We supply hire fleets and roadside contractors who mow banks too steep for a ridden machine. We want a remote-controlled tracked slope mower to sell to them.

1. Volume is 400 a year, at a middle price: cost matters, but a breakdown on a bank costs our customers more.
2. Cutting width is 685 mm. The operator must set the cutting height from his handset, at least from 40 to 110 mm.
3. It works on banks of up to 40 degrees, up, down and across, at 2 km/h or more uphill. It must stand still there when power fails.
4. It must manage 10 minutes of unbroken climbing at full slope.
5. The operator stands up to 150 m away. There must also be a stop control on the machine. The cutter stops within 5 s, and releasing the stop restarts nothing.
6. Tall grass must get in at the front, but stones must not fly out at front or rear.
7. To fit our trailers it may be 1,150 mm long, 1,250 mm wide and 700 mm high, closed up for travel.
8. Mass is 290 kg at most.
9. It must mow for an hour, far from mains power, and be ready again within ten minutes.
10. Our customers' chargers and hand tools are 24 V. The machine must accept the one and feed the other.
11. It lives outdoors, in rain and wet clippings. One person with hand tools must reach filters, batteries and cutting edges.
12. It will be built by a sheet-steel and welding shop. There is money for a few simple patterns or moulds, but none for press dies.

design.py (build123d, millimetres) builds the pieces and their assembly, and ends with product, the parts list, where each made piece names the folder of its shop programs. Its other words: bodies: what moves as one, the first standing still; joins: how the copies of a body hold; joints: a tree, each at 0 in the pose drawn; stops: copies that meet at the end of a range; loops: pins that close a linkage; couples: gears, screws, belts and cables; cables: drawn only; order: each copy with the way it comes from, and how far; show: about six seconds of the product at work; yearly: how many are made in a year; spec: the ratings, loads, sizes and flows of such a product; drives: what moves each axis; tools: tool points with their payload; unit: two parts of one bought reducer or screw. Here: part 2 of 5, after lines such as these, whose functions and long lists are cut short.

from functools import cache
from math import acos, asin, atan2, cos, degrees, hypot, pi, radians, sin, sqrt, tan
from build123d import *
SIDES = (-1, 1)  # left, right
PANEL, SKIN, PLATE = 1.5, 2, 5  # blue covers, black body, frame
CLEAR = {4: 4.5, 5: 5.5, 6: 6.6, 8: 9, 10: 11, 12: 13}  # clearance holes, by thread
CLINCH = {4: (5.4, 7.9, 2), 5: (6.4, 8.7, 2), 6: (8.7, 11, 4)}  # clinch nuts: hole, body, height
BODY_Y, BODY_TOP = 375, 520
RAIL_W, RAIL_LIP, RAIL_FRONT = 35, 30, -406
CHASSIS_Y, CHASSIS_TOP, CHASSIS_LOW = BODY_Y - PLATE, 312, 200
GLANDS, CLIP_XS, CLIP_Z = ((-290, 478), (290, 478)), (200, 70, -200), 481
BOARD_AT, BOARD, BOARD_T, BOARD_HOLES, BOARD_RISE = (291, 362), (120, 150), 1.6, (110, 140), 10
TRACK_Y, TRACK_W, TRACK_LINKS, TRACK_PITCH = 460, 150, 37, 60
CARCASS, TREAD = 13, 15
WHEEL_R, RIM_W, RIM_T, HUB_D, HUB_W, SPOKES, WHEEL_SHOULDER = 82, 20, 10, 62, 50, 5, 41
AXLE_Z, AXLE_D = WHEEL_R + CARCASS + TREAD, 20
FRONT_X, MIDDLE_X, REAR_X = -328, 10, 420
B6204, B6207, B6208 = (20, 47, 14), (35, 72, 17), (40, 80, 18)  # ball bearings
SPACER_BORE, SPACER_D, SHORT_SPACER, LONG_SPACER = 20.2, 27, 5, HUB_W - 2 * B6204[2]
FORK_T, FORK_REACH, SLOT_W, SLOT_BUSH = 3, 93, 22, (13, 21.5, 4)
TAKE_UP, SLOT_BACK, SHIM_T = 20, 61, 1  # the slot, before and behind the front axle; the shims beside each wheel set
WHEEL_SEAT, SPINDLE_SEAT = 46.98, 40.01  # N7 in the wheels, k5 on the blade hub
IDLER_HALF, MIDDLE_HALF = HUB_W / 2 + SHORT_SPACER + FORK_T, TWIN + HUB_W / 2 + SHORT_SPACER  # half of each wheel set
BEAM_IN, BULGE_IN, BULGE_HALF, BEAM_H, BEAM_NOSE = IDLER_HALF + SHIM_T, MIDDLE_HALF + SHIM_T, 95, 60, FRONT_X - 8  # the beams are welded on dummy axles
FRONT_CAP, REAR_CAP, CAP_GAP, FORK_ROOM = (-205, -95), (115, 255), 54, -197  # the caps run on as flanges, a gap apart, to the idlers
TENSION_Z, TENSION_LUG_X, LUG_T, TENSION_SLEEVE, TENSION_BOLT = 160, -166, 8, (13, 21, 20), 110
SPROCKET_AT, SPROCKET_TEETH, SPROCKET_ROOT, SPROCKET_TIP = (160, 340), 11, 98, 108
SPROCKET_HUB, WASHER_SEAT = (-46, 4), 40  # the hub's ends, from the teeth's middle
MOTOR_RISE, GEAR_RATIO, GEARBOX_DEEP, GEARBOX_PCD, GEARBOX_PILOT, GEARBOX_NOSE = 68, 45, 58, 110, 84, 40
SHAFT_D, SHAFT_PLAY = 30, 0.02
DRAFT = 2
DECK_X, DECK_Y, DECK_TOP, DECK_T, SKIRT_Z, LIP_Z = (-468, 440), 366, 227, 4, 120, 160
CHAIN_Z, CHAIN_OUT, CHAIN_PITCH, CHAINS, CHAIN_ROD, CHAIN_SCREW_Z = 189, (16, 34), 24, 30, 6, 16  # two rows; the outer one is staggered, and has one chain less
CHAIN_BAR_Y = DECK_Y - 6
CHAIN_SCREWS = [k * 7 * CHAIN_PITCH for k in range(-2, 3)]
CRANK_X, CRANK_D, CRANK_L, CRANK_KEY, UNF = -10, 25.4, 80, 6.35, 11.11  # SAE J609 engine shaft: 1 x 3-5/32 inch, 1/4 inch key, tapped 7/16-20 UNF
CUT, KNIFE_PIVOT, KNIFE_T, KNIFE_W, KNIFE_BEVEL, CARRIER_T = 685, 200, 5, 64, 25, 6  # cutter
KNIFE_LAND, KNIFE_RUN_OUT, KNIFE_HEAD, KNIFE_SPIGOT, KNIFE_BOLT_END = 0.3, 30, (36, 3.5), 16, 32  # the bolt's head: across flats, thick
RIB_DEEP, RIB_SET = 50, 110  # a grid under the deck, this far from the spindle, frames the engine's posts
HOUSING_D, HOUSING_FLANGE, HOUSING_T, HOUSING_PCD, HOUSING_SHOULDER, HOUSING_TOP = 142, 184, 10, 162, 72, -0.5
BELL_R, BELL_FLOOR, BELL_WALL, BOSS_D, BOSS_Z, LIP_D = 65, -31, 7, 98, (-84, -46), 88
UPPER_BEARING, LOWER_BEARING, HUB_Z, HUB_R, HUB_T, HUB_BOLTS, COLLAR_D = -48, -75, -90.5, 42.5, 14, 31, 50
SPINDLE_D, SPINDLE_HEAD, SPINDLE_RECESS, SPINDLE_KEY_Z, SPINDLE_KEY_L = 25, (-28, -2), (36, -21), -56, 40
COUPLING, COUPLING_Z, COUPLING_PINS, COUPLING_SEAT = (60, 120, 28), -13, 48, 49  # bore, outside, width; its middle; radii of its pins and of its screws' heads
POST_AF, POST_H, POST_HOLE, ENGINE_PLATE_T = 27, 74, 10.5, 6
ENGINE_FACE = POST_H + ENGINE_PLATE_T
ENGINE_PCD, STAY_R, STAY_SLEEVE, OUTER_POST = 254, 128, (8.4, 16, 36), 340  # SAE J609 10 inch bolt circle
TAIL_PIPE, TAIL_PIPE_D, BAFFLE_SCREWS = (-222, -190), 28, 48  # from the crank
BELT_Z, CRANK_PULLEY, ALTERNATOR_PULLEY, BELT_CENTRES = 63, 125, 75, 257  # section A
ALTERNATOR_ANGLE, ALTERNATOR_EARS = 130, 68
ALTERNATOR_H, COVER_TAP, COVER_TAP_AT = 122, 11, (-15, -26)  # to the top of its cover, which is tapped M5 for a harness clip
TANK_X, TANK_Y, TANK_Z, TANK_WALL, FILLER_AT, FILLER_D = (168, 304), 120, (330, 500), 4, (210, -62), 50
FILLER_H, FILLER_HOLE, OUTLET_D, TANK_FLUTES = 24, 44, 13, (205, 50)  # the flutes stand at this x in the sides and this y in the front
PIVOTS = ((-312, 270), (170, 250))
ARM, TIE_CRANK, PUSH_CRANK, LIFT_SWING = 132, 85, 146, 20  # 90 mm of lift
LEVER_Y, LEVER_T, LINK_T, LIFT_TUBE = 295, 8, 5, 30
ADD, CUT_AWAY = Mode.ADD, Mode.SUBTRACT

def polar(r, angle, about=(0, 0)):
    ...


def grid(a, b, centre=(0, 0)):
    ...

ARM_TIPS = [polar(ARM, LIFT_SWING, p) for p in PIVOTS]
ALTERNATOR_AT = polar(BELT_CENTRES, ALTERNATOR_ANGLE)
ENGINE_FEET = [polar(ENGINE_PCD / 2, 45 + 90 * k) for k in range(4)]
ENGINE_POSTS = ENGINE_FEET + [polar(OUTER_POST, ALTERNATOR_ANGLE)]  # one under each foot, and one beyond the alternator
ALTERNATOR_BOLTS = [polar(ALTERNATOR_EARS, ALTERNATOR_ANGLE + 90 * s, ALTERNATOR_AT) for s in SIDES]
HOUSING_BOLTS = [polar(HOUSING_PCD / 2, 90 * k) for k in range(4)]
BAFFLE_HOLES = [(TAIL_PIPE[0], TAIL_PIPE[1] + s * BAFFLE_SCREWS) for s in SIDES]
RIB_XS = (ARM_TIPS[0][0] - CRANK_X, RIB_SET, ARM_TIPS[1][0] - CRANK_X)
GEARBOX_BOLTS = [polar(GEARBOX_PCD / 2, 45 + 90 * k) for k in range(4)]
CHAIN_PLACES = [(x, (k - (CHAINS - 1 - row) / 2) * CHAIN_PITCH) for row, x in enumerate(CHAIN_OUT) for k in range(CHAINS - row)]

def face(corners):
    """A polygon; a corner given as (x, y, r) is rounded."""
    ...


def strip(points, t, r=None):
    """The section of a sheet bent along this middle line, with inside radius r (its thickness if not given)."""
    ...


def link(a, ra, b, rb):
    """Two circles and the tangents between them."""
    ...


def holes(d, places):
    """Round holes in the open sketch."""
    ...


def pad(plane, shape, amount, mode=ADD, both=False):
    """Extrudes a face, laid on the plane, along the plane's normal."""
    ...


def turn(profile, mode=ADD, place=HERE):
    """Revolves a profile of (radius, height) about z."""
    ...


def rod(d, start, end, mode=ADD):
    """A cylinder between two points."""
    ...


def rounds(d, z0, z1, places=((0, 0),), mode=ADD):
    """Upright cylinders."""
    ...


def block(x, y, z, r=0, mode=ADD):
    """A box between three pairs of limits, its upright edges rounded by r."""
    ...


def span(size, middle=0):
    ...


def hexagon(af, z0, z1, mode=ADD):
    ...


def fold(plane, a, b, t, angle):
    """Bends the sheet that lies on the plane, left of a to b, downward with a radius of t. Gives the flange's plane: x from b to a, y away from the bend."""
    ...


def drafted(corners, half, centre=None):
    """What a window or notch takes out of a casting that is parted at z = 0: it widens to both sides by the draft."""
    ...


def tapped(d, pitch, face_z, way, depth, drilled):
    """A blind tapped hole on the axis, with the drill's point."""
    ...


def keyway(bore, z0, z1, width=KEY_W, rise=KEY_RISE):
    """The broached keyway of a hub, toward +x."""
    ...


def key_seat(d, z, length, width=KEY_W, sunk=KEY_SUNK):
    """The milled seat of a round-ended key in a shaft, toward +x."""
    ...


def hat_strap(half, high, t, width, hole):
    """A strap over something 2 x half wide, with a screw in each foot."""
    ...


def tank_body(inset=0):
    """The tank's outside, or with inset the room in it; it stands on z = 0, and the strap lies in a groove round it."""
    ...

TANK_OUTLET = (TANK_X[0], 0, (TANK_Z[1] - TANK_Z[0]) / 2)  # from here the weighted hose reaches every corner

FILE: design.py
@cache
def make_fuel_tank():
    high = TANK_Z[1] - TANK_Z[0]
    with BuildPart() as tank:
        add(tank_body())
        add(tank_body(TANK_WALL), mode=CUT_AWAY)
        rounds(FILLER_HOLE, high - TANK_WALL - 1, high, [FILLER_AT], CUT_AWAY)
        rod(OUTLET_D, TANK_OUTLET, Vector(TANK_OUTLET) + (TANK_WALL + 1, 0, 0), CUT_AWAY)
    return tank.part


# Wheels and sprockets


def wheel_casting(stock=0):
    """The wheel with a solid hub, parted at z = 0; stock lies on the faces that are turned."""
    lean, web, inner, hub = tan(radians(DRAFT)), 5, WHEEL_R - RIM_T, HUB_D / 2
    half = [(0, HUB_W / 2 + stock), (hub - (HUB_W / 2 + stock) * lean, HUB_W / 2 + stock), (hub, web, 4), (inner, web, 3), (inner + 0.3, RIM_W / 2, 1), (WHEEL_R + stock, RIM_W / 2)]
    with BuildPart() as wheel:
        turn(half + [(WHEEL_R + stock + (RIM_W / 2 * lean if stock else 0), 0)] * bool(stock) + [(r, -z, *f) for r, z, *f in half[::-1]])
        gap = 180 / SPOKES
        window = [(*polar(hub + 7, -gap + 12), 4), (*polar(inner - 2, -gap + 6), 5), (*polar(inner - 1, -10), 40), (*polar(inner - 1, 10), 40), (*polar(inner - 2, gap - 6), 5), (*polar(hub + 7, gap - 12), 4)]
        with PolarLocations(0, SPOKES):
            add(drafted(window, RIM_W / 2), mode=CUT_AWAY)
    return wheel.part


@cache
def make_wheel():
    seat, end, shoulder = WHEEL_SEAT / 2, HUB_W / 2, LONG_SPACER / 2
    half = [(seat + 0.5, end), (seat, end - 0.5), (seat, shoulder), (WHEEL_SHOULDER / 2, shoulder)]
    with BuildPart() as wheel:
        add(wheel_casting())
        turn([(0, end)] + half + [(r, -z) for r, z in half[::-1]] + [(0, -end)], CUT_AWAY)
    return wheel.part


def sprocket_casting(stock=0):
    """The sprocket with a solid hub, parted at z = 0; its teeth stay as cast."""
    lean, half, back = tan(radians(DRAFT)), RIM_W / 2, SPROCKET_HUB[0]
    tip = SPROCKET_TIP - half * lean
    with BuildPart() as sprocket:
        turn([(0, 6), (32, 6, 2), (33, half, 1), (45, half, 1), (45.4, 6, 2), (75.6, 6, 2), (76, half, 1), (tip, half), (SPROCKET_TIP, 0),
              (tip, -half), (76, -half, 1), (75.6, -6, 2), (27, -6, 4), (25.5, back - stock), (0, back - stock)])
        window = [(*polar(52, -34), 5), (*polar(74, -38), 5), (*polar(74, -13), 50), (*polar(74, 13), 50), (*polar(74, 38), 5), (*polar(52, 34), 5), (*polar(50, 0), 30)]
        with PolarLocations(0, 4):
            add(drafted(window, half), mode=CUT_AWAY)
        notch = [(SPROCKET_ROOT, -8, 3), (SPROCKET_TIP + 6, -18, 1), (SPROCKET_TIP + 6, 18, 1), (SPROCKET_ROOT, 8, 3)]
        with PolarLocations(0, SPROCKET_TEETH):
            add(drafted(notch, half + 1), mode=CUT_AWAY)
    return sprocket.part


@cache
def make_sprocket():
    back, front = SPROCKET_HUB
    with BuildPart() as sprocket:
        add(sprocket_casting())
        turn([(0, back), (SHAFT_D / 2 + 0.5, back), (SHAFT_D / 2, back + 0.5), (SHAFT_D / 2, front), (WASHER_SEAT / 2, front), (WASHER_SEAT / 2, RIM_W), (0, RIM_W)], CUT_AWAY)
        keyway(SHAFT_D, back, front)
    return sprocket.part


AXLE_TAP, AXLE_DRILL, AXLE_PLAY = 22, 27, 0.2


def axle(half):
    """Ground 20 h6 shafting, tapped M12 at both ends; the two screws are tightened against each other, dry, and clamp the bearings' inner rings."""
    end = half - AXLE_PLAY
    with BuildPart() as shaft:
        Cylinder(AXLE_D / 2, 2 * end)
        chamfer(shaft.edges().filter_by(GeomType.CIRCLE), 0.8)
        for s in SIDES:
            tapped(12, 1.75, s * end, -s, AXLE_TAP, AXLE_DRILL)
    return shaft.part


@cache
def make_idler_axle():
    return axle(IDLER_HALF)


@cache
def make_middle_axle():
    return axle(MIDDLE_HALF)


def ring(bore, outside, length):
    with BuildPart() as sleeve:
        Cylinder(outside / 2, length, align=(Align.CENTER, Align.CENTER, Align.MIN))
        Hole(bore / 2)
    return sleeve.part


@cache
def make_short_spacer():
    return ring(SPACER_BORE, SPACER_D, SHORT_SPACER)


@cache
def make_long_spacer():
    return ring(SPACER_BORE, SPACER_D, LONG_SPACER)


@cache
def make_slot_bush():
    """Carries the front axle's screw in the beam's slot while the track is tensioned."""
    return ring(*SLOT_BUSH)


@cache
def make_fork_leg():
    """Its notch pushes the axle; its top edge slides under the cap's flange."""
    r, back, top = AXLE_D / 2 + 0.15, FORK_REACH - LUG_T, BEAM_H / 2 - 0.5
    with BuildPart() as leg:
        with BuildSketch(Plane.XZ):
            add(face([(-14, -24, 6), (back, -24), (back, top), (6, top, 6), (-14, 20, 6)]))
            add(link((-30, 0), r, (0, 0), r), mode=CUT_AWAY)
        extrude(amount=FORK_T / 2, both=True)
    return leg.part


@cache
def make_fork_plate():
    """Joins the legs behind the wheel, and rises between the cap's flanges to the tension bolt."""
    y, shoulder, neck, top = IDLER_HALF - 0.5, BEAM_H / 2 - 2, CAP_GAP / 2 - 5, TENSION_Z - AXLE_Z + 20
    with BuildPart() as plate:
        pad(Plane.YZ, face([(-y, -24), (y, -24), (y, shoulder), (neck, shoulder, 1), (neck, top, 6), (-neck, top, 6), (-neck, shoulder, 1), (-y, shoulder)]), -LUG_T)
    return plate.part


@cache
def make_tension_sleeve():
    return ring(*TENSION_SLEEVE)


# Deck and cutter


@cache
def make_deck():
    """Round the spindle, with its top at z = 0."""
    t, edge = DECK_T, 2 * DECK_T
    x0, x1, y = DECK_X[0] - CRANK_X + edge, DECK_X[1] - CRANK_X - edge, DECK_Y - edge
    under, skirt, lip = Plane.XY.offset(-t), DECK_TOP - SKIRT_Z - edge, DECK_TOP - LIP_Z - edge
    with BuildPart() as deck:
        with BuildSketch(under):
            add(face([(x0, -y), (x1, -y), (x1, y), (x0, y)]))
            holes(HOUSING_D + 0.4, [(0, 0)])
            holes(CLEAR[10], HOUSING_BOLTS)
            holes(POST_HOLE, ENGINE_POSTS)
            holes(TAIL_PIPE_D + 6, [TAIL_PIPE])
            holes(CLEAR[6], BAFFLE_HOLES)
        extrude(amount=t)
        for a, b in (((x0, -y), (x1, -y)), ((x1, y), (x0, y))):
            pad(fold(under, a, b, t, 90), face([(-edge, 0), (x1 - x0 + edge, 0), (x1 - x0 + edge, skirt, 50), (-edge, skirt, 50)]), t)
        for a, b in (((x1, -y), (x1, y)), ((x0, y), (x0, -y))):
            flange = fold(under, a, b, t, 90)
            with BuildSketch(flange):
                add(face([(0.5 - t, 0), (2 * y + t - 0.5, 0), (2 * y + t - 0.5, lip), (0.5 - t, lip)]))
                holes(CLEAR[6], [(y + s, DECK_TOP - CHAIN_Z - CHAIN_SCREW_Z - edge) for s in CHAIN_SCREWS])
            extrude(amount=t)
    return deck.part


RIB_SLOT = DECK_T + 0.4  # ribs and stringers are halved into each other


@cache
def make_deck_rib():
    y = DECK_Y - 3 * DECK_T
    with BuildPart() as rib:
        pad(Plane.YZ, face([(-y, 0), (-y, -15), (60 - y, -RIB_DEEP), (y - 60, -RIB_DEEP), (y, -15), (y, 0)]), DECK_T / 2, both=True)
        for s in SIDES:
            block(span(DECK_T), span(RIB_SLOT, s * RIB_SET), (-RIB_DEEP, 0.5 - RIB_DEEP / 2), mode=CUT_AWAY)
    return rib.part


@cache
def make_deck_stringer():
    x0, x1 = RIB_XS[0] - 12, RIB_XS[-1] + 12
    with BuildPart() as stringer:
        pad(Plane.XZ, face([(x0, 0), (x0, -RIB_DEEP, 8), (x1, -RIB_DEEP, 8), (x1, 0)]), DECK_T / 2, both=True)
        for x in RIB_XS:
            block(span(RIB_SLOT, x), span(DECK_T), (-RIB_DEEP / 2, 0), mode=CUT_AWAY)
    return stringer.part


@cache
def make_exhaust_baffle():
    """Under the tail pipe; it turns the gas fore and aft, off the grass, into the knives' draught."""
    return hat_strap(35, 40, SKIN, 50, BAFFLE_SCREWS)


def deck_lug(height):
    with BuildPart() as lug:
        with BuildSketch(Plane.XZ):
            add(link((0, 0), 30, (0, height), 14))
            split(bisect_by=Plane.XZ, keep=Keep.BOTTOM)
            holes(8.2, [(0, height)])
        extrude(amount=LINK_T / 2, both=True)
    return lug.part


@cache
def make_front_lug():
    return deck_lug(ARM_TIPS[0][1] - DECK_TOP)


@cache
def make_rear_lug():
    return deck_lug(ARM_TIPS[1][1] - DECK_TOP)


@cache
def make_chain_bar():
    """An angle on the deck's lip; each chain's first link stands up through a slot in its shelf."""
    m = SKIN / 2
    with BuildPart() as bar:
        pad(Plane.XZ, strip([(m, CHAIN_SCREW_Z + 8), (m, -m), (CHAIN_OUT[-1] + 12, -m)], SKIN), CHAIN_BAR_Y, both=True)
        with BuildSketch():
            with Locations(*CHAIN_PLACES):
                Rectangle(17, 5)
        extrude(amount=-SKIN, mode=CUT_AWAY)
        for y in CHAIN_SCREWS:
            rod(CLEAR[6], (0, y, CHAIN_SCREW_Z), (SKIN, y, CHAIN_SCREW_Z), CUT_AWAY)
    return bar.part


def housing_room(stock=0):
    """The cored inside, from the boss's end to the bell's mouth."""
    lean, bore, end, top = tan(radians(DRAFT)), HOUSING_SHOULDER / 2 - 2, BOSS_Z[0] - stock, HOUSING_TOP + stock
    return [(bore - (BELL_FLOOR - end) * lean, end), (bore, BELL_FLOOR), (BELL_R, BELL_FLOOR, 3), (BELL_R + (top - BELL_FLOOR) * lean, top)]


def housing_casting(stock=0):
    """A bell round the coupling, with the bearings' boss under it; stock lies on the faces that are turned."""
    lean, top, under, wall, floor = tan(radians(DRAFT)), HOUSING_TOP + stock, -DECK_T - HOUSING_T, BELL_R + BELL_WALL, BELL_FLOOR - BELL_WALL
    pilot, rim, collar, end = HOUSING_D / 2 + stock, HOUSING_FLANGE / 2, BOSS_D / 2 + 4, BOSS_Z[0] - stock
    with BuildPart() as housing:
        turn([(pilot - 0.5, top), *[(pilot, top - 0.5)] * (not stock), (pilot, stock - DECK_T, stock), (rim, stock - DECK_T), (rim - HOUSING_T * lean, under, 2), (wall + (under - floor) * lean, under, 3), (wall, floor, 7), (collar, floor, 4),
              *([(BOSS_D / 2 + stock, end)] if stock else [(collar, BOSS_Z[1]), (BOSS_D / 2, BOSS_Z[1]), (BOSS_D / 2, end)]), *housing_room(stock)])
    return housing.part


@cache
def make_spindle_housing():
    """Its lip reaches down round the hub's flange and keeps grass off the lower bearing."""
    seat, shoulder, lip, low_seat = B6208[1] / 2, HOUSING_SHOULDER / 2, LIP_D / 2, LOWER_BEARING + B6208[2]
    with BuildPart() as housing:
        add(housing_casting())
        turn([(0, BOSS_Z[0]), (lip, BOSS_Z[0]), (lip, LOWER_BEARING), (seat + 0.5, LOWER_BEARING), (seat, LOWER_BEARING + 0.5), (seat, low_seat), (shoulder, low_seat),
              (shoulder, UPPER_BEARING), (seat, UPPER_BEARING), (seat, BELL_FLOOR - 1), (seat + 1, BELL_FLOOR), (0, BELL_FLOOR)], CUT_AWAY)
        rounds(10, -DECK_T - HOUSING_T, -DECK_T, HOUSING_BOLTS, CUT_AWAY)  # M10
        rounds(6, BELL_FLOOR - BELL_WALL, BELL_FLOOR, BELL_DRAINS, CUT_AWAY)
    return housing.part


BELL_DRAINS, COUPLING_ANGLES = [(s * (BELL_R - 5), 0) for s in SIDES], (0, 120, 240)
SPINDLE_COLLAR, SPINDLE_END = UPPER_BEARING + B6208[2], HUB_Z + 1.5
HUB_TOP, SPINDLE_SPACER = SPINDLE_COLLAR - 1, (B6208[0] + 0.2, COLLAR_D, UPPER_BEARING - LOWER_BEARING - B6208[2])


@cache
def make_spindle():
    """Its head is the coupling's hub, hollow round the crank's bolt; the central bolt draws it into the blade hub and so clamps both inner rings."""
    end, collar, head, (low, high), (recess, floor) = SPINDLE_D / 2 - SHAFT_PLAY, COLLAR_D / 2, COUPLING[0] / 2, SPINDLE_HEAD, SPINDLE_RECESS
    with BuildPart() as spindle:
        turn([(0, SPINDLE_END), (end - 0.8, SPINDLE_END), (end, SPINDLE_END + 0.8), (end, SPINDLE_COLLAR), (collar, SPINDLE_COLLAR), (collar, low), (head, low), (head, high - 1), (head - 1, high),
              (recess / 2, high), (recess / 2, floor), (0, floor)])
        tapped(12, 1.75, SPINDLE_END, 1, AXLE_TAP, AXLE_DRILL)
        key_seat(SPINDLE_D, SPINDLE_KEY_Z, SPINDLE_KEY_L)
        for angle in COUPLING_ANGLES:
            rod(10, (0, 0, COUPLING_Z), (*polar(head, angle), COUPLING_Z), CUT_AWAY)  # M10
    return spindle.part


@cache
def make_blade_hub():
    """A flanged sleeve that runs in both bearings."""
    bore, seat, collar, flange = SPINDLE_D / 2, SPINDLE_SEAT / 2, COLLAR_D / 2, HUB_Z + HUB_T
    with BuildPart() as hub:
        turn([(bore, HUB_Z), (HUB_R, HUB_Z), (HUB_R, flange), (collar, flange), (collar, LOWER_BEARING), (seat, LOWER_BEARING), (seat, HUB_TOP - 0.8), (seat - 0.8, HUB_TOP), (bore + 0.5, HUB_TOP), (bore, HUB_TOP - 0.5)])
        keyway(SPINDLE_D, HUB_Z, HUB_TOP)
        rounds(10, HUB_Z, flange, [(0, s * HUB_BOLTS) for s in SIDES], CUT_AWAY)  # M10
    return hub.part


@cache
def make_spindle_spacer():
    return ring(*SPINDLE_SPACER)


@cache
def make_knife_carrier():
    with BuildPart() as carrier:
        with BuildSketch():
            for s in SIDES:
                add(link((0, 0), 75, (s * KNIFE_PIVOT, 0), 32))
            holes(12.4, [(0, 0)])
            holes(KNIFE_SPIGOT, [(s * KNIFE_PIVOT, 0) for s in SIDES])
            holes(CLEAR[10], [(0, s * HUB_BOLTS) for s in SIDES])
        extrude(amount=-CARRIER_T)
    return carrier.part


KNIFE_TIP, KNIFE_BORE, KNIFE_PLAY = sqrt((CUT / 2) ** 2 - (KNIFE_W / 2) ** 2) - KNIFE_PIVOT, 22, 0.5


@cache
def make_knife():
    """Bevelled on both edges, so that it can be turned over when one is blunt."""
    y, shank = KNIFE_W / 2, 23
    with BuildPart() as knife:
        with BuildSketch():
            add(face([(-26, -shank, 20), (40, -shank, 6), (52, -y), (KNIFE_TIP, -y), (KNIFE_TIP, y), (52, y), (40, shank, 6), (-26, shank, 20)]))
            holes(KNIFE_BORE + 0.4, [(0, 0)])
        extrude(amount=KNIFE_T)
        for s in SIDES:
            pad(Plane.YZ.offset(KNIFE_RUN_OUT), face([(s * y, KNIFE_LAND), (s * y, KNIFE_T + KNIFE_LAND), (s * (y - KNIFE_T / tan(radians(KNIFE_BEVEL))), KNIFE_T + KNIFE_LAND)]), KNIFE_TIP, CUT_AWAY)
    return knife.part


KNIFE_SHOULDER, SPIGOT_PLAY, THREAD_RELIEF = KNIFE_T + KNIFE_PLAY, 0.04, (9.4, 3)
SPIGOT_TOP = KNIFE_SHOULDER + CARRIER_T - 0.5


@cache
def make_knife_bolt():
    """A shoulder bolt: its flat head stays inside the skirt, the knife swings on its journal, and its spigot, not its thread, takes the pull into the carrier."""
    (flats, head), journal, spigot, neck, thread = KNIFE_HEAD, KNIFE_BORE / 2, KNIFE_SPIGOT / 2 - SPIGOT_PLAY, THREAD_RELIEF[0] / 2, SPIGOT_TOP + THREAD_RELIEF[1]
    with BuildPart() as bolt:
        hexagon(flats, -head, 0)
        turn([(0, 0), (journal, 0), (journal, KNIFE_SHOULDER), (spigot, KNIFE_SHOULDER), (spigot, SPIGOT_TOP - 0.5), (spigot - 0.5, SPIGOT_TOP), (neck, SPIGOT_TOP), (neck, thread),
              (6, thread), (6, KNIFE_BOLT_END - 1.2), (4.8, KNIFE_BOLT_END), (0, KNIFE_BOLT_END)])  # M12
    return bolt.part


@cache
def make_engine_plate():
    def slot(centre, d):  # the alternator slides out to tighten its belt
        add(link(polar(-8, ALTERNATOR_ANGLE, centre), d / 2, polar(6, ALTERNATOR_ANGLE, centre), d / 2), mode=CUT_AWAY)

    with BuildPart() as plate:
        with BuildSketch():
            add(face([(112, -112, 20), (112, 112, 20), (-20, 112, 30), (-96, 266, 20), (-238, 280, 18), (-244, 140, 20), (-112, 60, 30), (-112, -112, 20), (-40, -112, 10), (-18, -146, 10), (18, -146, 10), (40, -112, 10)]))
            holes(60.4, [(0, 0)])
            holes(POST_HOLE, ENGINE_POSTS)
            holes(CLEAR[8], [(0, -STAY_R)])
            slot(ALTERNATOR_AT, 88)
            for bolt in ALTERNATOR_BOLTS:
                slot(bolt, CLEAR[8])
        extrude(amount=-ENGINE_PLATE_T)
    return plate.part


POST_TAP, POST_DRILL, POST_STUD = 19, 24, (40, 16)  # the stud, and how much of it lies in the post


@cache
def make_engine_post():
    with BuildPart() as post:
        hexagon(POST_AF, 0, POST_H)
        tapped(10, 1.5, 0, 1, POST_TAP, POST_DRILL)
        tapped(10, 1.5, POST_H, -1, POST_TAP, POST_DRILL)
    return post.part


# Lift

LIFT_BUSH, LINK_BUSH = (20, 23, 16.5, 30, 1.5), (12, 14, 9, 20, 1)  # bore, outside, length, flange, its thickness
LINK_SLEEVE = (8.04, 12, 10.5)  # clamped by its bolt; what it is longer than the bush takes up the weldments' errors
LIFT_TUBE_END, LIFT_TUBE_WALL, LIFT_SEAT = CHASSIS_Y - LIFT_BUSH[4] - 1, 4, 18
LIFT_AXLE_END = BODY_Y + SHIM_T - AXLE_PLAY  # it goes in through the chassis sides, and is shimmed to their width

@cache
def make_lift_tube():
    with BuildPart() as tube:
        Cylinder(LIFT_TUBE / 2, 2 * LIFT_TUBE_END)
        Hole(LIFT_TUBE / 2 - LIFT_TUBE_WALL)
        for s in SIDES:
            turn([(r, s * (LIFT_TUBE_END - z)) for r, z in ((0, 0), (LIFT_BUSH[1] / 2 + 0.5, 0), (LIFT_BUSH[1] / 2, 0.5), (LIFT_BUSH[1] / 2, LIFT_SEAT), (0, LIFT_SEAT))], CUT_AWAY)
    return tube.part


@cache
def make_lift_axle():
    with BuildPart() as shaft:
        Cylinder(LIFT_BUSH[0] / 2, 2 * LIFT_AXLE_END)
        chamfer(shaft.edges().filter_by(GeomType.CIRCLE), 0.8)
        for s in SIDES:
            tapped(10, 1.5, s * LIFT_AXLE_END, -s, AXLE_TAP, AXLE_DRILL)
    return shaft.part


def lever(crank):
    with BuildPart() as plate:
        with BuildSketch(Plane.XZ):
            add(link((0, 0), 22, (ARM, 0), 14))
            add(link((0, 0), 22, (0, crank), 13))
            holes(LIFT_TUBE + 0.4, [(0, 0)])
            holes(LINK_BUSH[1], [(ARM, 0), (0, TIE_CRANK)])
            if crank > TIE_CRANK:
                holes(10.3, [(0, crank)])
        extrude(amount=LEVER_T / 2, both=True)
    return plate.part


@cache
def make_front_lever():
    return lever(PUSH_CRANK)


@cache
def make_rear_lever():
    return lever(TIE_CRANK)


@cache
def make_tie_rod():
    ends = [(0, 0), (hypot(PIVOTS[1][0] - PIVOTS[0][0], PIVOTS[1][1] - PIVOTS[0][1]), 0)]
    with BuildPart() as tie:
        with BuildSketch(Plane.XZ):
            add(link(ends[0], 11, ends[1], 11))
            holes(8.2, ends)
        extrude(amount=LINK_T / 2, both=True)
    return tie.part


@cache
def make_control_board():
    with BuildPart() as board:
        with BuildSketch():
            Rectangle(*BOARD)
            holes(3.2, grid(*BOARD_HOLES))
        extrude(amount=BOARD_T)
    return board.part


# Standard fasteners, bearings and bushes

HEX_FLATS = {4: 7, 6: 10, 8: 13, 10: 16, UNF: 15.9, 12: 18}
PITCH = {3: 0.5, 4: 0.7, 5: 0.8, 6: 1, 8: 1.25, 10: 1.5, UNF: 1.27, 12: 1.75}


def shank(d, length):
    return [(0, -length), (d / 2 - 0.5, -length), (d / 2, 0.5 - length), (d / 2, 0)]


@cache
def make_button_screw(d, length):  # ISO 7380
    r, k = {3: 5.7, 4: 7.6, 5: 9.5, 6: 10.5, 10: 17.5}[d] / 2, 0.55 * d
    with BuildPart() as screw:
        with BuildSketch(Plane.XZ):
            with BuildLine():
                Polyline((0.35 * d, k), (0, k), *shank(d, length), (r, 0), (r, 0.15 * k))
                RadiusArc((r, 0.15 * k), (0.35 * d, k), -d)
            make_face()
        revolve(axis=Axis.Z)
        hexagon(0.6 * d, 0.4 * k, k, CUT_AWAY)
    return screw.part


@cache
def make_cap_screw(d, length):  # ISO 4762
    r = HEX_FLATS[d] / 2
    with BuildPart() as screw:
        turn(shank(d, length) + [(r, 0), (r, 0.9 * d), (r - 0.1 * d, d), (0, d)])
        hexagon(d - 2, 0.45 * d, d, CUT_AWAY)
    return screw.part


def hex_head(d, high):
    hexagon(HEX_FLATS[d], 0, high)
    r, edge = HEX_FLATS[d] / 2, 0.1 * HEX_FLATS[d]
    turn([(0, 0), (r, 0), (r + 1.7 * edge, edge), (r + 1.7 * edge, high - edge), (r, high), (0, high)], Mode.INTERSECT)


@cache
def make_hex_bolt(d, length):  # ISO 4017
    with BuildPart() as bolt:
        hex_head(d, {6: 4, 8: 5.3, 10: 6.4, UNF: 7.1, 12: 7.5}[d])
        turn(shank(d, length) + [(0, 0)])
    return bolt.part


@cache
def make_flange_bolt(d, length):  # DIN 6921
    flats, high, flange, edge = {8: (13, 8.1, 18, 1.2), 10: (15, 9.2, 22.3, 1.5)}[d]
    with BuildPart() as bolt:
        hexagon(flats, 0, high)
        turn([(0, 0), (flats, 0), (flats, high / 2), (flats / 2, high), (0, high)], Mode.INTERSECT)
        turn(shank(d, length) + [(flange / 2, 0), (flange / 2, edge), (flats / 2, 2 * edge), (0, 2 * edge)])
    return bolt.part


@cache
def make_nut(d, locking=True):  # ISO 7040, or ISO 4032 without its nylon ring
    body, whole = {4: (3.2, 5), 6: (5.2, 7), 8: (6.8, 9.2), 10: (8.4, 11.4), 12: (10.8, 14.4)}[d]
    with BuildPart() as nut:
        hex_head(d, body)
        if locking:
            turn([(0, body), (0.47 * HEX_FLATS[d], body), (0.4 * HEX_FLATS[d], whole), (0, whole)])
        rounds(d, 0, whole, mode=CUT_AWAY)
    return nut.part


@cache
def make_metal_lock_nut(d):  # DIN 980 V
    r = HEX_FLATS[d] / 2
    with BuildPart() as nut:
        hex_head(d, 0.75 * d)
        turn([(0, 0.75 * d), (r - 0.1, 0.75 * d), (0.8 * r, d), (0, d)])
        rounds(d, 0, d, mode=CUT_AWAY)
    return nut.part


@cache
def make_threaded_rod(d, length):  # DIN 976
    with BuildPart() as wire:
        turn(shank(d, length) + [(0, 0)])
    return wire.part


@cache
def make_slotted_shim():
    with BuildPart() as shim:
        with BuildSketch():
            RectangleRounded(35, 35, 8)
            add(link((-30, 0), 6.5, (0, 0), 6.5), mode=CUT_AWAY)
        extrude(amount=SHIM_T)
    return shim.part


@cache
def make_panel_nut(d, flats, high):
    with BuildPart() as nut:
        hexagon(flats, 0, high)
        rounds(d, 0, high, mode=CUT_AWAY)
    return nut.part


@cache
def make_ring(bore, outside, length):  # washers, standoffs and the rings of bearings
    return ring(bore, outside, length)


def race(bearing, play, balls):
    """The line between a bearing's rings; it steps out round the row of balls, where that is drawn."""
    bore, outside, width = bearing
    r, ball = (bore + 0.32 * (outside - bore)) / 2 + play, 0.1 * (outside - bore)
    return [(r, 0)] + [(r, width / 2 - ball - play), (r + ball, width / 2), (r, width / 2 + ball + play)] * balls + [(r, width)]


@cache
def make_inner_ring(bearing, balls=True):
    with BuildPart() as inner:
        turn(race(bearing, 0, balls) + [(bearing[0] / 2, bearing[2]), (bearing[0] / 2, 0)])
    return inner.part


@cache
def make_outer_ring(bearing, balls=True):
    with BuildPart() as outer:
        turn(race(bearing, 0.05, balls) + [(bearing[1] / 2, bearing[2]), (bearing[1] / 2, 0)])
    return outer.part


@cache
def make_clinch_nut(d):
    hole, body, high = CLINCH[d]
    with BuildPart() as nut:
        turn([(d / 2, -0.9), (hole / 2, -0.9), (hole / 2, 0), (body / 2, 0), (body / 2, high), (d / 2, high)])
    return nut.part


@cache
def make_clinch_stud(d, length):
    with BuildPart() as stud:
        turn([(0, 0), (d / 2, 0), (d / 2, length - 0.5), (d / 2 - 0.5, length), (0, length)])
    return stud.part


@cache
def make_shoulder_screw(length):  # ISO 7379, 10 mm on M8
    with BuildPart() as screw:
        turn(shank(8, length + 13)[:3] + [(4, -length), (4.98, -length), (4.98, 0), (8, 0), (8, 6.3), (7.3, 7), (0, 7)])
        hexagon(5, 3, 7, CUT_AWAY)
    return screw.part


@cache
def make_flanged_bush(sizes):
    bore, outside, length, flange, t = sizes
    with BuildPart() as bush:
        turn([(bore / 2 + 0.03, t - length), (outside / 2 - 0.4, t - length), (outside / 2, t - length + 1), (outside / 2, 0), (flange / 2, 0), (flange / 2, t), (bore / 2 + 0.03, t)])
    return bush.part


@cache
def make_key(width, high, length):  # DIN 6885 A; its underside lies on x = 0
    with BuildPart() as key:
        with BuildSketch(Plane.YZ):
            SlotOverall(length, width, rotation=90)
        extrude(amount=high)
    return key.part


@cache
def make_sponge(wide, long, thick):
    with BuildPart() as sponge:
        block(span(wide), span(long), (0, thick))
    return sponge.part


@cache
def make_cable_gland():  # M40 x 1.5; the slit inserts that grip each lead are left out
    with BuildPart() as gland:
        hexagon(46, 0, 8)
        turn([(0, -11), (20, -11), (20, 8), (22, 8), (22, 26, 6), (0, 26)])
        rounds(31, -11, 26, mode=CUT_AWAY)
    return gland.part


@cache
def make_cable_clip():
    """Its loop lies along x; its jaws reach up round a rail's lip."""
    edge = BODY_TOP - RAIL_LIP - CLIP_Z
    with BuildPart() as clip:
        rod(16, (-6, 0, 0), (6, 0, 0))
        block(span(12), span(SKIN + 3), (0, edge + 9))
        block(span(12), span(SKIN - 0.04), (edge, edge + 9), mode=CUT_AWAY)
        rod(12, (-6, 0, 0), (6, 0, 0), CUT_AWAY)
    return clip.part


@cache
def make_p_clip(bore, reach, band):  # band and lining are one, and the legs lie as the screw closes them
    """Its screw is the z axis; its loop stands on z = 0, toward +x, and lies along y."""
    wide, wall, legs, hole = band
    ends = [(reach, y, bore / 2 + wall) for y in span(wide)]
    with BuildPart() as clip:
        rounds(wide, 0, legs)
        block((0, reach), span(wide), (0, legs))
        rod(bore + 2 * wall, *ends)
        rod(bore, *ends, CUT_AWAY)
        rounds(hole, 0, legs, mode=CUT_AWAY)
    return clip.part


@cache
def make_chain():  # DIN 5685 C, 4 x 32, three links; it hangs from the origin
    r, side = 6, 12
    with BuildPart() as one:
        with BuildLine(Plane.XZ):
            Line((-r, 0), (-r, side))
            ThreePointArc((-r, side), (0, side + r), (r, side))
            Line((r, side), (r, -side))
            ThreePointArc((r, -side), (0, -side - r), (-r, -side))
            Line((-r, -side), (-r, 0))
        with BuildSketch():
            with Locations((-r, 0)):
                Circle(2)
        sweep()
    return Part([Location((0, 0, -16 - 31.98 * k), (0, 0, 90 * (k % 2))) * one.part.solid() for k in range(3)])


# Track and its gearmotor

TRACK_WHEELS = [((FRONT_X, AXLE_Z), WHEEL_R), ((REAR_X, AXLE_Z), WHEEL_R), (SPROCKET_AT, SPROCKET_ROOT)]
CORD = TRACK_PITCH * SPROCKET_TEETH / 2 / pi - SPROCKET_ROOT  # the steel cords lie this far under the inner face
NOTCH_ANGLE = 80  # a notch of the sprocket, and a bar of the track, stand here


def run_normals(wheels):
    """For each straight run of a band round these wheels (counter-clockwise), the angle of its outward normal."""
    return [degrees(atan2(b[1] - a[1], b[0] - a[0]) - acos((ra - rb) / hypot(b[0] - a[0], b[1] - a[1]))) for (a, ra), (b, rb) in zip(wheels, wheels[1:] + wheels[:1])]


def band(wheels, out):
    """What a band round these wheels encloses, grown by out."""
    normals, edges = run_normals(wheels), []
    for k, ((a, ra), (b, rb)) in enumerate(zip(wheels, wheels[1:] + wheels[:1])):
        wrap = (normals[k] - normals[k - 1]) % 360
        edges.append(Edge.make_three_point_arc(*[polar(ra + out, normals[k - 1] + f * wrap, a) for f in (0, 0.5, 1)]))
        edges.append(Edge.make_line(polar(ra + out, normals[k], a), polar(rb + out, normals[k], b)))
    return Face(Wire(edges))


def track_places(phase):
    """A place on the track's inner face at each pitch: x along it, y outward, z across."""
    normals, parts = run_normals(TRACK_WHEELS), []
    for k, ((a, ra), (b, rb)) in enumerate(zip(TRACK_WHEELS, TRACK_WHEELS[1:] + TRACK_WHEELS[:1])):
        parts.append((radians((normals[k] - normals[k - 1]) % 360) * (ra + CORD), a, ra, normals[k - 1], True))
        parts.append((sqrt((b[0] - a[0]) ** 2 + (b[1] - a[1]) ** 2 - (ra - rb) ** 2), a, ra, normals[k], False))
    whole = sum(p[0] for p in parts)
    first = sum(p[0] for p in parts[:4]) + radians((NOTCH_ANGLE - normals[1]) % 360) * (SPROCKET_ROOT + CORD)
    for k in range(TRACK_LINKS):
        s = (first + (k + phase) * whole / TRACK_LINKS) % whole
        for length, centre, r, normal, curved in parts:
            if s <= length:
                normal += degrees(s / (r + CORD)) * curved
                yield Location((*polar(s * (not curved), normal + 90, polar(r, normal, centre)), 0), (0, 0, normal - 90))
                break
            s -= length


@cache
def make_track():
    """150 x 60 x 37: two staggered rows of block lugs outside; inside, guide teeth beside the pockets for the sprocket."""
    half = TRACK_W / 2

    def lug_outline(grow):
        return Wire.make_polygon([(x + grow * (1 if x > 0 else -1), 0, z + grow * dz) for x, z, dz in
                                  ((-7, 15, -1), (5, 15, -1), (7, 32, -1), (19, 38, -1), (19, 48, 1), (7, 54, 1), (5, half - 4, 1), (-7, half - 4, 1), (-9, 56, 1), (-13, 50, 1), (-13, 36, -1), (-9, 30, -1))], close=True)

    lug = Solid.make_loft([Pos(0, CARCASS - 4, 0) * lug_outline(3.9), Pos(0, CARCASS + TREAD, 0) * lug_outline(0)], ruled=True)
    guide = Solid.make_loft([Wire.make_polygon([(-x, y, z0), (x, y, z0), (x, y, z1), (-x, y, z1)]) for x, y, z0, z1 in ((11, 3, 12, 25), (4, -20, 14, 21))], ruled=True)
    pocket = Solid.extrude(Pos(0, 0, -11) * face([(-25, -6), (25, -6), (25, -2), (18, 11), (8, 11), (8, CARCASS + 1), (-8, CARCASS + 1), (-8, 11), (-18, 11), (-25, -2)]), (0, 0, 22))
    with BuildPart() as track:
        with BuildSketch():
            add(band(TRACK_WHEELS, CARCASS))
            add(band(TRACK_WHEELS, 0), mode=CUT_AWAY)
        extrude(amount=half, both=True)
        add([p * pocket for p in track_places(0.5)], mode=CUT_AWAY)
        add([p * lug for p in track_places(0)] + [p * lug.mirror(Plane.XY) for p in track_places(0.5)] + [p * g for p in track_places(0) for g in (guide, guide.mirror(Plane.XY))])
        split(bisect_by=Plane.XZ, keep=Keep.BOTTOM)  # the lugs flatten on the ground
    return track.part


MOTOR_D, MOTOR_END, BRAKE_END, WHEEL_ROOM = 104, -185, -221, (-38, -20)
MOTOR_AXIS = [(0, MOTOR_RISE)]
SHAFT_SHOULDER = TRACK_Y + SPROCKET_HUB[0] - CHASSIS_Y
SHAFT_END, SHAFT_KEY_Z, SHAFT_KEY_L = TRACK_Y + SPROCKET_HUB[1] - CHASSIS_Y - 2, SHAFT_SHOULDER + 24, 45
GEARBOX_BEARINGS, SHAFT_SEAL, GEARBOX_TAP = (-56, 14), (35, 62, 7), 17  # the outer bearing stands in the nose, close to the sprocket


@cache
def make_gearbox_case():
    """The output's axis is z, the mounting face z = 0; the motor's lobe is up, along y."""
    with BuildPart() as case:
        pad(Plane.XY, link((0, 0), 66, MOTOR_AXIS[0], 57), -GEARBOX_DEEP)
        fillet(case.edges().group_by(Axis.Z)[-1], 2)
        turn([(0, 0), (GEARBOX_PILOT / 2, 0), (GEARBOX_PILOT / 2, GEARBOX_NOSE - 1), (GEARBOX_PILOT / 2 - 1, GEARBOX_NOSE), (0, GEARBOX_NOSE)])
        with BuildSketch():  # raised rim of the pinion's cover
            with Locations(*MOTOR_AXIS):
                Circle(54)
                Circle(48, mode=CUT_AWAY)
                with PolarLocations(42, 3, 30, 180):
                    Circle(4)
            split(bisect_by=Plane.XZ.offset(-MOTOR_RISE - 2), keep=Keep.BOTTOM)
        extrude(amount=3)
        pad(Plane.XY.offset(WHEEL_ROOM[0] - 1), link((0, 0), 62, MOTOR_AXIS[0], 14), WHEEL_ROOM[1] - WHEEL_ROOM[0] + 2, CUT_AWAY)
        rounds(B6207[1], GEARBOX_BEARINGS[0], GEARBOX_BEARINGS[1] + B6207[2], mode=CUT_AWAY)
        rounds(SHAFT_SEAL[1], 0, GEARBOX_NOSE, mode=CUT_AWAY)
        rounds(20.1, -GEARBOX_DEEP, WHEEL_ROOM[0], MOTOR_AXIS, CUT_AWAY)
        rounds(10, -GEARBOX_TAP, 0, GEARBOX_BOLTS, CUT_AWAY)
    return case.part


@cache
def make_gearbox_output():
    with BuildPart() as shaft:
        r, seat = SHAFT_D / 2 - SHAFT_PLAY, B6207[0] / 2
        turn([(0, -55), (seat, -55), (seat, WHEEL_ROOM[0]), (59, WHEEL_ROOM[0]), (59, WHEEL_ROOM[1]), (seat + 3, WHEEL_ROOM[1]), (seat + 3, GEARBOX_BEARINGS[1]), (seat, GEARBOX_BEARINGS[1]),
              (seat, SHAFT_SHOULDER), (r, SHAFT_SHOULDER), (r, SHAFT_END - 1), (r - 1, SHAFT_END), (0, SHAFT_END)])
        key_seat(SHAFT_D, SHAFT_KEY_Z, SHAFT_KEY_L)
        rounds(10, SHAFT_END - 26, SHAFT_END, mode=CUT_AWAY)
    return shaft.part


@cache
def make_shaft_seal():  # DIN 3760 AS; the air side lies on z = 0
    lip, rim, wide = SHAFT_SEAL[0] / 2, SHAFT_SEAL[1] / 2, SHAFT_SEAL[2]
    with BuildPart() as seal:
        turn([(rim - 0.5, 0), (rim, 0.7), (rim, wide), (rim - 2.2, wide), (rim - 2.4, 2), (lip + 2, 2), (lip + 2.5, 6.5), (lip + 1.6, 6.6), (lip, 5), (lip + 1.4, 1.6), (lip, 0.7), (lip, 0.3), (lip + 1.5, 0)])
    return seal.part


@cache
def make_track_motor():
    with BuildPart() as motor:
        rounds(MOTOR_D, MOTOR_END, -GEARBOX_DEEP)
        for z in (MOTOR_END + 14, -GEARBOX_DEEP - 16):
            turn([(MOTOR_D / 2 - 1, z), (MOTOR_D / 2, z), (MOTOR_D / 2, z + 1), (MOTOR_D / 2 - 1, z + 1)], CUT_AWAY)
        block((28, MOTOR_D / 2 + 12), span(36), (MOTOR_END + 20, MOTOR_END + 64), 3)  # terminal boxes, so that it suits either side
        block((-MOTOR_D / 2 - 12, -28), span(36), (MOTOR_END + 20, MOTOR_END + 64), 3)
        rounds(58, MOTOR_END + 16, -GEARBOX_DEEP - 16, mode=CUT_AWAY)
        rounds(20.1, MOTOR_END, -GEARBOX_DEEP, mode=CUT_AWAY)
    return motor.part


@cache
def make_track_rotor():
    with BuildPart() as rotor:
        rounds(20, MOTOR_END - 20, WHEEL_ROOM[0] - 2)
        rounds(56, MOTOR_END + 16.2, -GEARBOX_DEEP - 16.2)
        rounds(17, WHEEL_ROOM[0] - 2, WHEEL_ROOM[1])  # pinion
    return rotor.part


@cache
def make_track_brake():
    with BuildPart() as brake:
        turn([(10.05, MOTOR_END), (43.5, MOTOR_END), (43.5, BRAKE_END, 4), (0, BRAKE_END), (0, MOTOR_END - 22), (10.05, MOTOR_END - 22)])
        rod(6, (0, 40, MOTOR_END - 12), (0, 76, MOTOR_END - 12))  # hand release, for towing
        rod(12, (0, 70, MOTOR_END - 12), (0, 88, MOTOR_END - 12))
    return brake.part


# Engine: its mounting face is z = 0, its cylinder points to -x

CRANK_END, CRANK_SHOULDER, CRANK_KEY_SUNK = -CRANK_L, BELT_Z + 9 - ENGINE_FACE, 3.6
CRANK_KEY_Z, CRANK_KEY_L, FOOT_TAP = CRANK_SHOULDER - 33, 60, 22
SHROUD_Z, SCREEN_Z, PUMP_AT = (133, 215), 246, (0, 134, 98)
SCREEN_SCREWS, RING_SCREWS = [polar(92, 45 + 90 * k) for k in range(4)], [polar(104, 75 + 120 * k) for k in range(3)]
MUFFLER = ((-255, -105), (-228, -120), (-19, 71))


@cache
def make_engine_block():
    with BuildPart() as engine:
        turn([(0, -5), (30, -5), (30, 0), (112, 0), (116, 30), (121, 30), (121, 40), (112, 40), (104, SHROUD_Z[0]), (0, SHROUD_Z[0])])  # sump and crankcase
        for foot in ENGINE_FEET:
            pad(Plane.XY, link((0, 0), 40, foot, 15), FOOT_TAP + 4)
        pad(Plane.YZ.offset(-240), face([(y, z, 18) for y, z in ((-48, 25), (48, 25), (48, 121), (-48, 121))]), 160)  # cylinder and head
        for x in range(-232, -120, 10):
            pad(Plane.YZ.offset(x), face([(y, z, 14) for y, z in ((-70, 11), (70, 11), (70, 131), (-70, 131))]), 3)  # fins
        pad(Plane.YZ.offset(-272), face([(y, z, 16) for y, z in ((-44, 31), (44, 31), (44, 117), (-44, 117))]), 32)  # valve cover
        rod(30, (-205, -30, 42), (-205, MUFFLER[1][1], 42))  # exhaust port
        rod(44, (-205, 40, 95), (-205, 104, 95))  # carburettor
        rounds(68, 44, SHROUD_Z[0], [(60, -105)])  # starter
        rod(64, polar(90, 55) + (74,), polar(160, 55) + (74,))  # oil filter
        rod(20, (90, 50, 48), (128, 72, 126))  # oil filler
        rod(50, (PUMP_AT[0], 95, PUMP_AT[2]), PUMP_AT)  # pulse fuel pump
        turn([(15.05, -5), (15.05, 20), (80, 20), (80, 113), (15.05, 113), (15.05, SHROUD_Z[0]), (0, SHROUD_Z[0]), (0, -5)], CUT_AWAY)
        rounds(10, 0, FOOT_TAP, ENGINE_FEET, CUT_AWAY)
    return engine.part


@cache
def make_crankshaft():
    with BuildPart() as crank:
        r = CRANK_D / 2 - SHAFT_PLAY
        turn([(0, CRANK_END), (r - 1, CRANK_END), (r, CRANK_END + 1), (r, CRANK_SHOULDER), (15, CRANK_SHOULDER), (15, 20.2), (70, 20.2), (70, 48), (15, 48), (15, 85), (70, 85), (70, 112.8), (15, 112.8),
              (15, 143), (98, 143), (98, 178), (0, 178)])  # webs and flywheel
        with Locations((0, 0, 191)):
            with PolarLocations(76, 12):
                Box(40, 3, 26)  # fan
        key_seat(CRANK_D, CRANK_KEY_Z, CRANK_KEY_L, CRANK_KEY, CRANK_KEY_SUNK)
        rounds(UNF, CRANK_END, CRANK_END + 28, mode=CUT_AWAY)
    return crank.part


@cache
def make_engine_shroud():
    low, high = SHROUD_Z
    with BuildPart() as shroud:
        turn([(0, low), (146, low), (144, high - 8, 24), (112, high), (0, high)])
        with BuildSketch(Plane.YZ.offset(-60)):
            add(face([(-122, low), (122, low), (116, high - 6, 24), (-116, high - 6, 24)]))
        with BuildSketch(Plane.YZ.offset(-200)):
            add(face([(-108, low), (108, low), (102, high - 14, 24), (-102, high - 14, 24)]))
        with BuildSketch(Plane.YZ.offset(-272)):
            add(face([(-84, low), (84, low), (80, high - 44, 24), (-80, high - 44, 24)]))
        loft()
        pad(Plane.XZ.offset(92), face([(-250, 105, 6), (-108, 105, 6), (-108, 187, 14), (-205, 183, 40), (-250, 161, 14)]), 62)  # air cleaner
        block((-135, -112), (-140, -112), (183, 195), 6)  # its catch
        rounds(206, low, high - 6, mode=CUT_AWAY)
        rounds(160, low, high, mode=CUT_AWAY)
    return shroud.part


@cache
def make_screen_ring():
    z = SHROUD_Z[1]
    with BuildPart() as rim:
        turn([(80, z), (99, z), (98, z + 7, 1), (80, z + 7)])
        rounds(14, z, z + 3, RING_SCREWS)
    return rim.part


@cache
def make_fan_screen():
    """Parallel ribs round a plain boss, on a slotted rim."""
    z = SHROUD_Z[1] + 7
    with BuildPart() as screen:
        turn([(81, z), (87, z), (85, SCREEN_Z - 5, 8), (30, SCREEN_Z), (0, SCREEN_Z), (0, SCREEN_Z - 4), (30, SCREEN_Z - 4), (80, SCREEN_Z - 9)])
        rounds(12, z, z + 3, SCREEN_SCREWS)
        with BuildSketch(Plane.XY.offset(z + 5).rotated((0, 0, 60))):
            with GridLocations(52, 9, 3, 16):
                Rectangle(49, 5)
            Circle(73, mode=Mode.INTERSECT)
            Circle(28, mode=CUT_AWAY)
            with PolarLocations(84, 48):
                Rectangle(14, 6)
        extrude(amount=SCREEN_Z - z, mode=CUT_AWAY)
    return screen.part


@cache
def make_screen_screw():
    with BuildPart() as screw:
        turn([(0, 0), (4.5, 0), (4.5, 4, 2.5), (0, 4)])
        hexagon(3, 2, 4, CUT_AWAY)
    return screw.part


@cache
def make_muffler():
    """Its tail pipe passes down through the deck, and so leaves the body at every height of cut."""
    (x0, x1), (y0, y1), (z0, z1) = MUFFLER
    end = -ENGINE_FACE - DECK_T - 8
    with BuildPart() as muffler:
        pad(Plane.YZ.offset(x0), face([(y, z, 16) for y, z in ((y0, z0), (y1, z0), (y1, z1), (y0, z1))]), x1 - x0)
        fillet(muffler.edges().group_by(Axis.X)[0] + muffler.edges().group_by(Axis.X)[-1], 8)
        rounds(TAIL_PIPE_D, end, z0, [TAIL_PIPE])
        rounds(TAIL_PIPE_D - 3, end, z0, [TAIL_PIPE], CUT_AWAY)
    return muffler.part


@cache
def make_heat_shield():
    """Over the silencer, toward the air cleaner and the actuator, with air on both sides."""
    (x0, x1), (y0, y1), (z0, z1) = MUFFLER
    with BuildPart() as shield:
        pad(Plane.YZ.offset(x0 - 8), strip([(y1 + 12, z1 + 10), (y0 - 10, z1 + 10), (y0 - 10, z0)], 1, 18), x1 - x0 + 16)
        rounds(10, z1, z1 + 10, grid(100, 60, ((x0 + x1) / 2, (y0 + y1) / 2)))
    return shield.part


@cache
def make_throttle_drive():
    with BuildPart() as servo:
        block((-228, -182), (104, 126), (78, 118), 3)
    return servo.part


# Clutch, pulleys and alternator; heights are from the deck's top

BELT_W, BELT_OVER, BELT_UNDER = 13, 3.3, 4.7  # section A, about its pitch line
BELT_LOW = BELT_W / 2 - (BELT_OVER + BELT_UNDER) * tan(radians(20))
CLUTCH_R, CLUTCH_FACE, CLUTCH_GAP, ARMATURE_T, ROTOR_T, CLUTCH_FLANGE, CLUTCH_ARM = 55, 27, 0.4, 6, 9, (5, 15), (44, 47)
CLUTCH_ENDS, CLUTCH_SLEEVE, GROMMET_D = (ENGINE_FACE - CRANK_L - 1, BELT_Z - 9), 20, 26
CLUTCH_PROUD = 2  # the sleeve stands this far above the field, which the pulley must clear


def v_pulley(pitch_d, bore):
    r, deep = pitch_d / 2 + BELT_OVER, 11
    root = BELT_W / 2 - deep * tan(radians(20))
    turn([(x, BELT_Z + z) for x, z in ((bore, -9), (r, -9), (r, -BELT_W / 2), (r - deep, -root), (r - deep, root), (r, BELT_W / 2), (r, 9), (bore, 9))])


@cache
def make_crank_pulley():
    with BuildPart() as pulley:
        v_pulley(CRANK_PULLEY, CRANK_D / 2)
        turn([(24, BELT_Z + 9), (27, BELT_Z - 3), (46, BELT_Z - 3), (49, BELT_Z + 9)], CUT_AWAY)
        keyway(CRANK_D, BELT_Z - 9, BELT_Z + 9, CRANK_KEY, 3)
    return pulley.part


@cache
def make_v_belt():
    wheels = [((0, 0), CRANK_PULLEY / 2), (ALTERNATOR_AT, ALTERNATOR_PULLEY / 2)]
    way = run_normals(wheels)[0]
    start = Plane((*polar(CRANK_PULLEY / 2, way), 0), (*polar(1, way), 0), (*polar(1, way - 90), 0))
    with BuildPart() as belt:
        sweep(start * face([(BELT_OVER, -BELT_W / 2), (BELT_OVER, BELT_W / 2), (-BELT_UNDER, BELT_LOW), (-BELT_UNDER, -BELT_LOW)]), Wire(band(wheels, 0).edges()[1:] + band(wheels, 0).edges()[:1]))
    return belt.part


@cache
def make_clutch_rotor():
    """The whole clutch-brake rides on this sleeve, which the crank's bolt clamps against the pulley; its air gap is set by its maker."""
    (end, top), bore, flange = CLUTCH_ENDS, CRANK_D / 2, CLUTCH_FLANGE[0]
    with BuildPart() as rotor:
        turn([(bore, end), (15.5, end), (15.5, flange), (CLUTCH_SLEEVE, flange), (CLUTCH_SLEEVE, CLUTCH_FACE), (CLUTCH_R, CLUTCH_FACE), (CLUTCH_R, CLUTCH_FACE + ROTOR_T), (CLUTCH_SLEEVE, CLUTCH_FACE + ROTOR_T),
              (CLUTCH_SLEEVE, top), (bore, top)])
        keyway(CRANK_D, flange + 1, top, CRANK_KEY, 3)
    return rotor.part


@cache
def make_clutch_armature():
    """On its own bearing on the rotor's sleeve. Drawn engaged; with the coil off its leaf springs press it on the field's brake ring."""
    (low, high), bore, under = CLUTCH_FLANGE, CLUTCH_SLEEVE + 0.05, CLUTCH_FACE - ARMATURE_T
    with BuildPart() as armature:
        turn([(bore, low), (58, low), (58, high), (36, high), (36, under), (CLUTCH_R, under), (CLUTCH_R, CLUTCH_FACE), (bore, CLUTCH_FACE)])
        rounds(10, low, high, PIN_HOLES, CUT_AWAY)
    return armature.part


@cache
def make_clutch_field():
    """Its shroud reaches down round the rotor and ends in the brake ring, under the armature."""
    bore, low, top, ring_z, wall = CLUTCH_SLEEVE + 0.05, CLUTCH_FACE + ROTOR_T + 0.2, CLUTCH_ENDS[1] - CLUTCH_PROUD, CLUTCH_FACE - ARMATURE_T - CLUTCH_GAP, CLUTCH_R + 2
    with BuildPart() as field:
        turn([(bore, low), (wall, low), (wall, ring_z), (40, ring_z), (40, ring_z - 3), (wall + 3, ring_z - 3, 2), (wall + 3, CLUTCH_ARM[1]), (50, CLUTCH_ARM[1]), (50, top, 2), (bore, top)])
        rounds(12, low, CLUTCH_ARM[1] + 5, [polar(wall + 7, 30 + 120 * k) for k in range(3)])  # the studs that set the gap
        pad(Plane.XY.offset(CLUTCH_ARM[0]), link((0, -50), 26, (0, -STAY_R), 19), CLUTCH_ARM[1] - CLUTCH_ARM[0])  # torque arm
        rounds(GROMMET_D, *CLUTCH_ARM, [(0, -STAY_R)], CUT_AWAY)
    return field.part


@cache
def make_stay_grommet():
    """Lets the torque arm float along and across its sleeve."""
    (low, high), bore, waist = CLUTCH_ARM, STAY_SLEEVE[1] / 2 - 0.1, GROMMET_D / 2
    with BuildPart() as grommet:
        turn([(bore, low - 2.5), (waist + 3, low - 2.5, 1), (waist + 3, low), (waist, low), (waist, high), (waist + 3, high), (waist + 3, high + 2.5, 1), (bore, high + 2.5)])
    return grommet.part


PIN_HOLES, PIN_D, PIN_L, PIN_THREAD = [polar(COUPLING_PINS, angle + 60) for angle in COUPLING_ANGLES], 16, 27, 9


@cache
def make_coupling_ring():
    """Screwed radially to the spindle's head; the clutch's pins slide in it. It takes 1.5 mm of offset, 3 mm along and 2 degrees."""
    bore, outside, width = COUPLING
    with BuildPart() as rubber:
        Cylinder(outside / 2, width)
        fillet(rubber.edges().filter_by(GeomType.CIRCLE), 3)
        Hole(bore / 2)
        rounds(PIN_D + 0.1, *span(width), PIN_HOLES, CUT_AWAY)
        for angle in COUPLING_ANGLES:
            rod(10.5, (0, 0, 0), (*polar(outside, angle), 0), CUT_AWAY)
            rod(17, (*polar(COUPLING_SEAT, angle), 0), (*polar(outside, angle), 0), CUT_AWAY)
    return rubber.part


@cache
def make_coupling_pin():
    with BuildPart() as pin:
        turn(shank(10, PIN_THREAD) + [(PIN_D / 2, 0), (PIN_D / 2, PIN_L - 4), (PIN_D / 2 - 2, PIN_L), (0, PIN_L)])
        hexagon(8, PIN_L - 6, PIN_L, CUT_AWAY)
    return pin.part


@cache
def make_alternator():
    z, top = ENGINE_FACE, ENGINE_FACE + ALTERNATOR_H
    with BuildPart() as case:
        turn([(8.55, z), (60, z, 6), (60, z + 100, 10), (48, z + 104), (48, top, 6), (0, top), (0, z + 96), (8.55, z + 96), (8.55, z + 85), (44, z + 85), (44, z + 20), (8.55, z + 20)])
        pad(Plane.XY.offset(z), link((0, -ALTERNATOR_EARS), 11, (0, ALTERNATOR_EARS), 11) - Face(Wire.make_circle(50)), 14)
        with Locations((0, 0, z + 28), (0, 0, z + 78)):
            with PolarLocations(60, 12, 15):
                Box(8, 9, 20, mode=CUT_AWAY)  # cooling slots
        rounds(8, z, z + 14, [(0, s * ALTERNATOR_EARS) for s in SIDES], CUT_AWAY)
        rounds(8, top, z + 134, [(28, 0)])  # B+ stud
        rounds(5, top - COVER_TAP, top, [COVER_TAP_AT], CUT_AWAY)
    return case.part


@cache
def make_alternator_rotor():
    z = ENGINE_FACE
    with BuildPart() as rotor:
        v_pulley(ALTERNATOR_PULLEY, 0)
        rounds(17, BELT_Z, z + 95)
        rounds(86, z + 20.2, z + 84.8)
        hexagon(22, BELT_Z - 16, BELT_Z - 9)
    return rotor.part


# Lift actuator: its rear pin is the origin, the rod points to +z, the motor lies at -x

ACTUATOR_OFF, ACTUATOR_GEAR, ACTUATOR_EYE = 46, (18, 63), 28
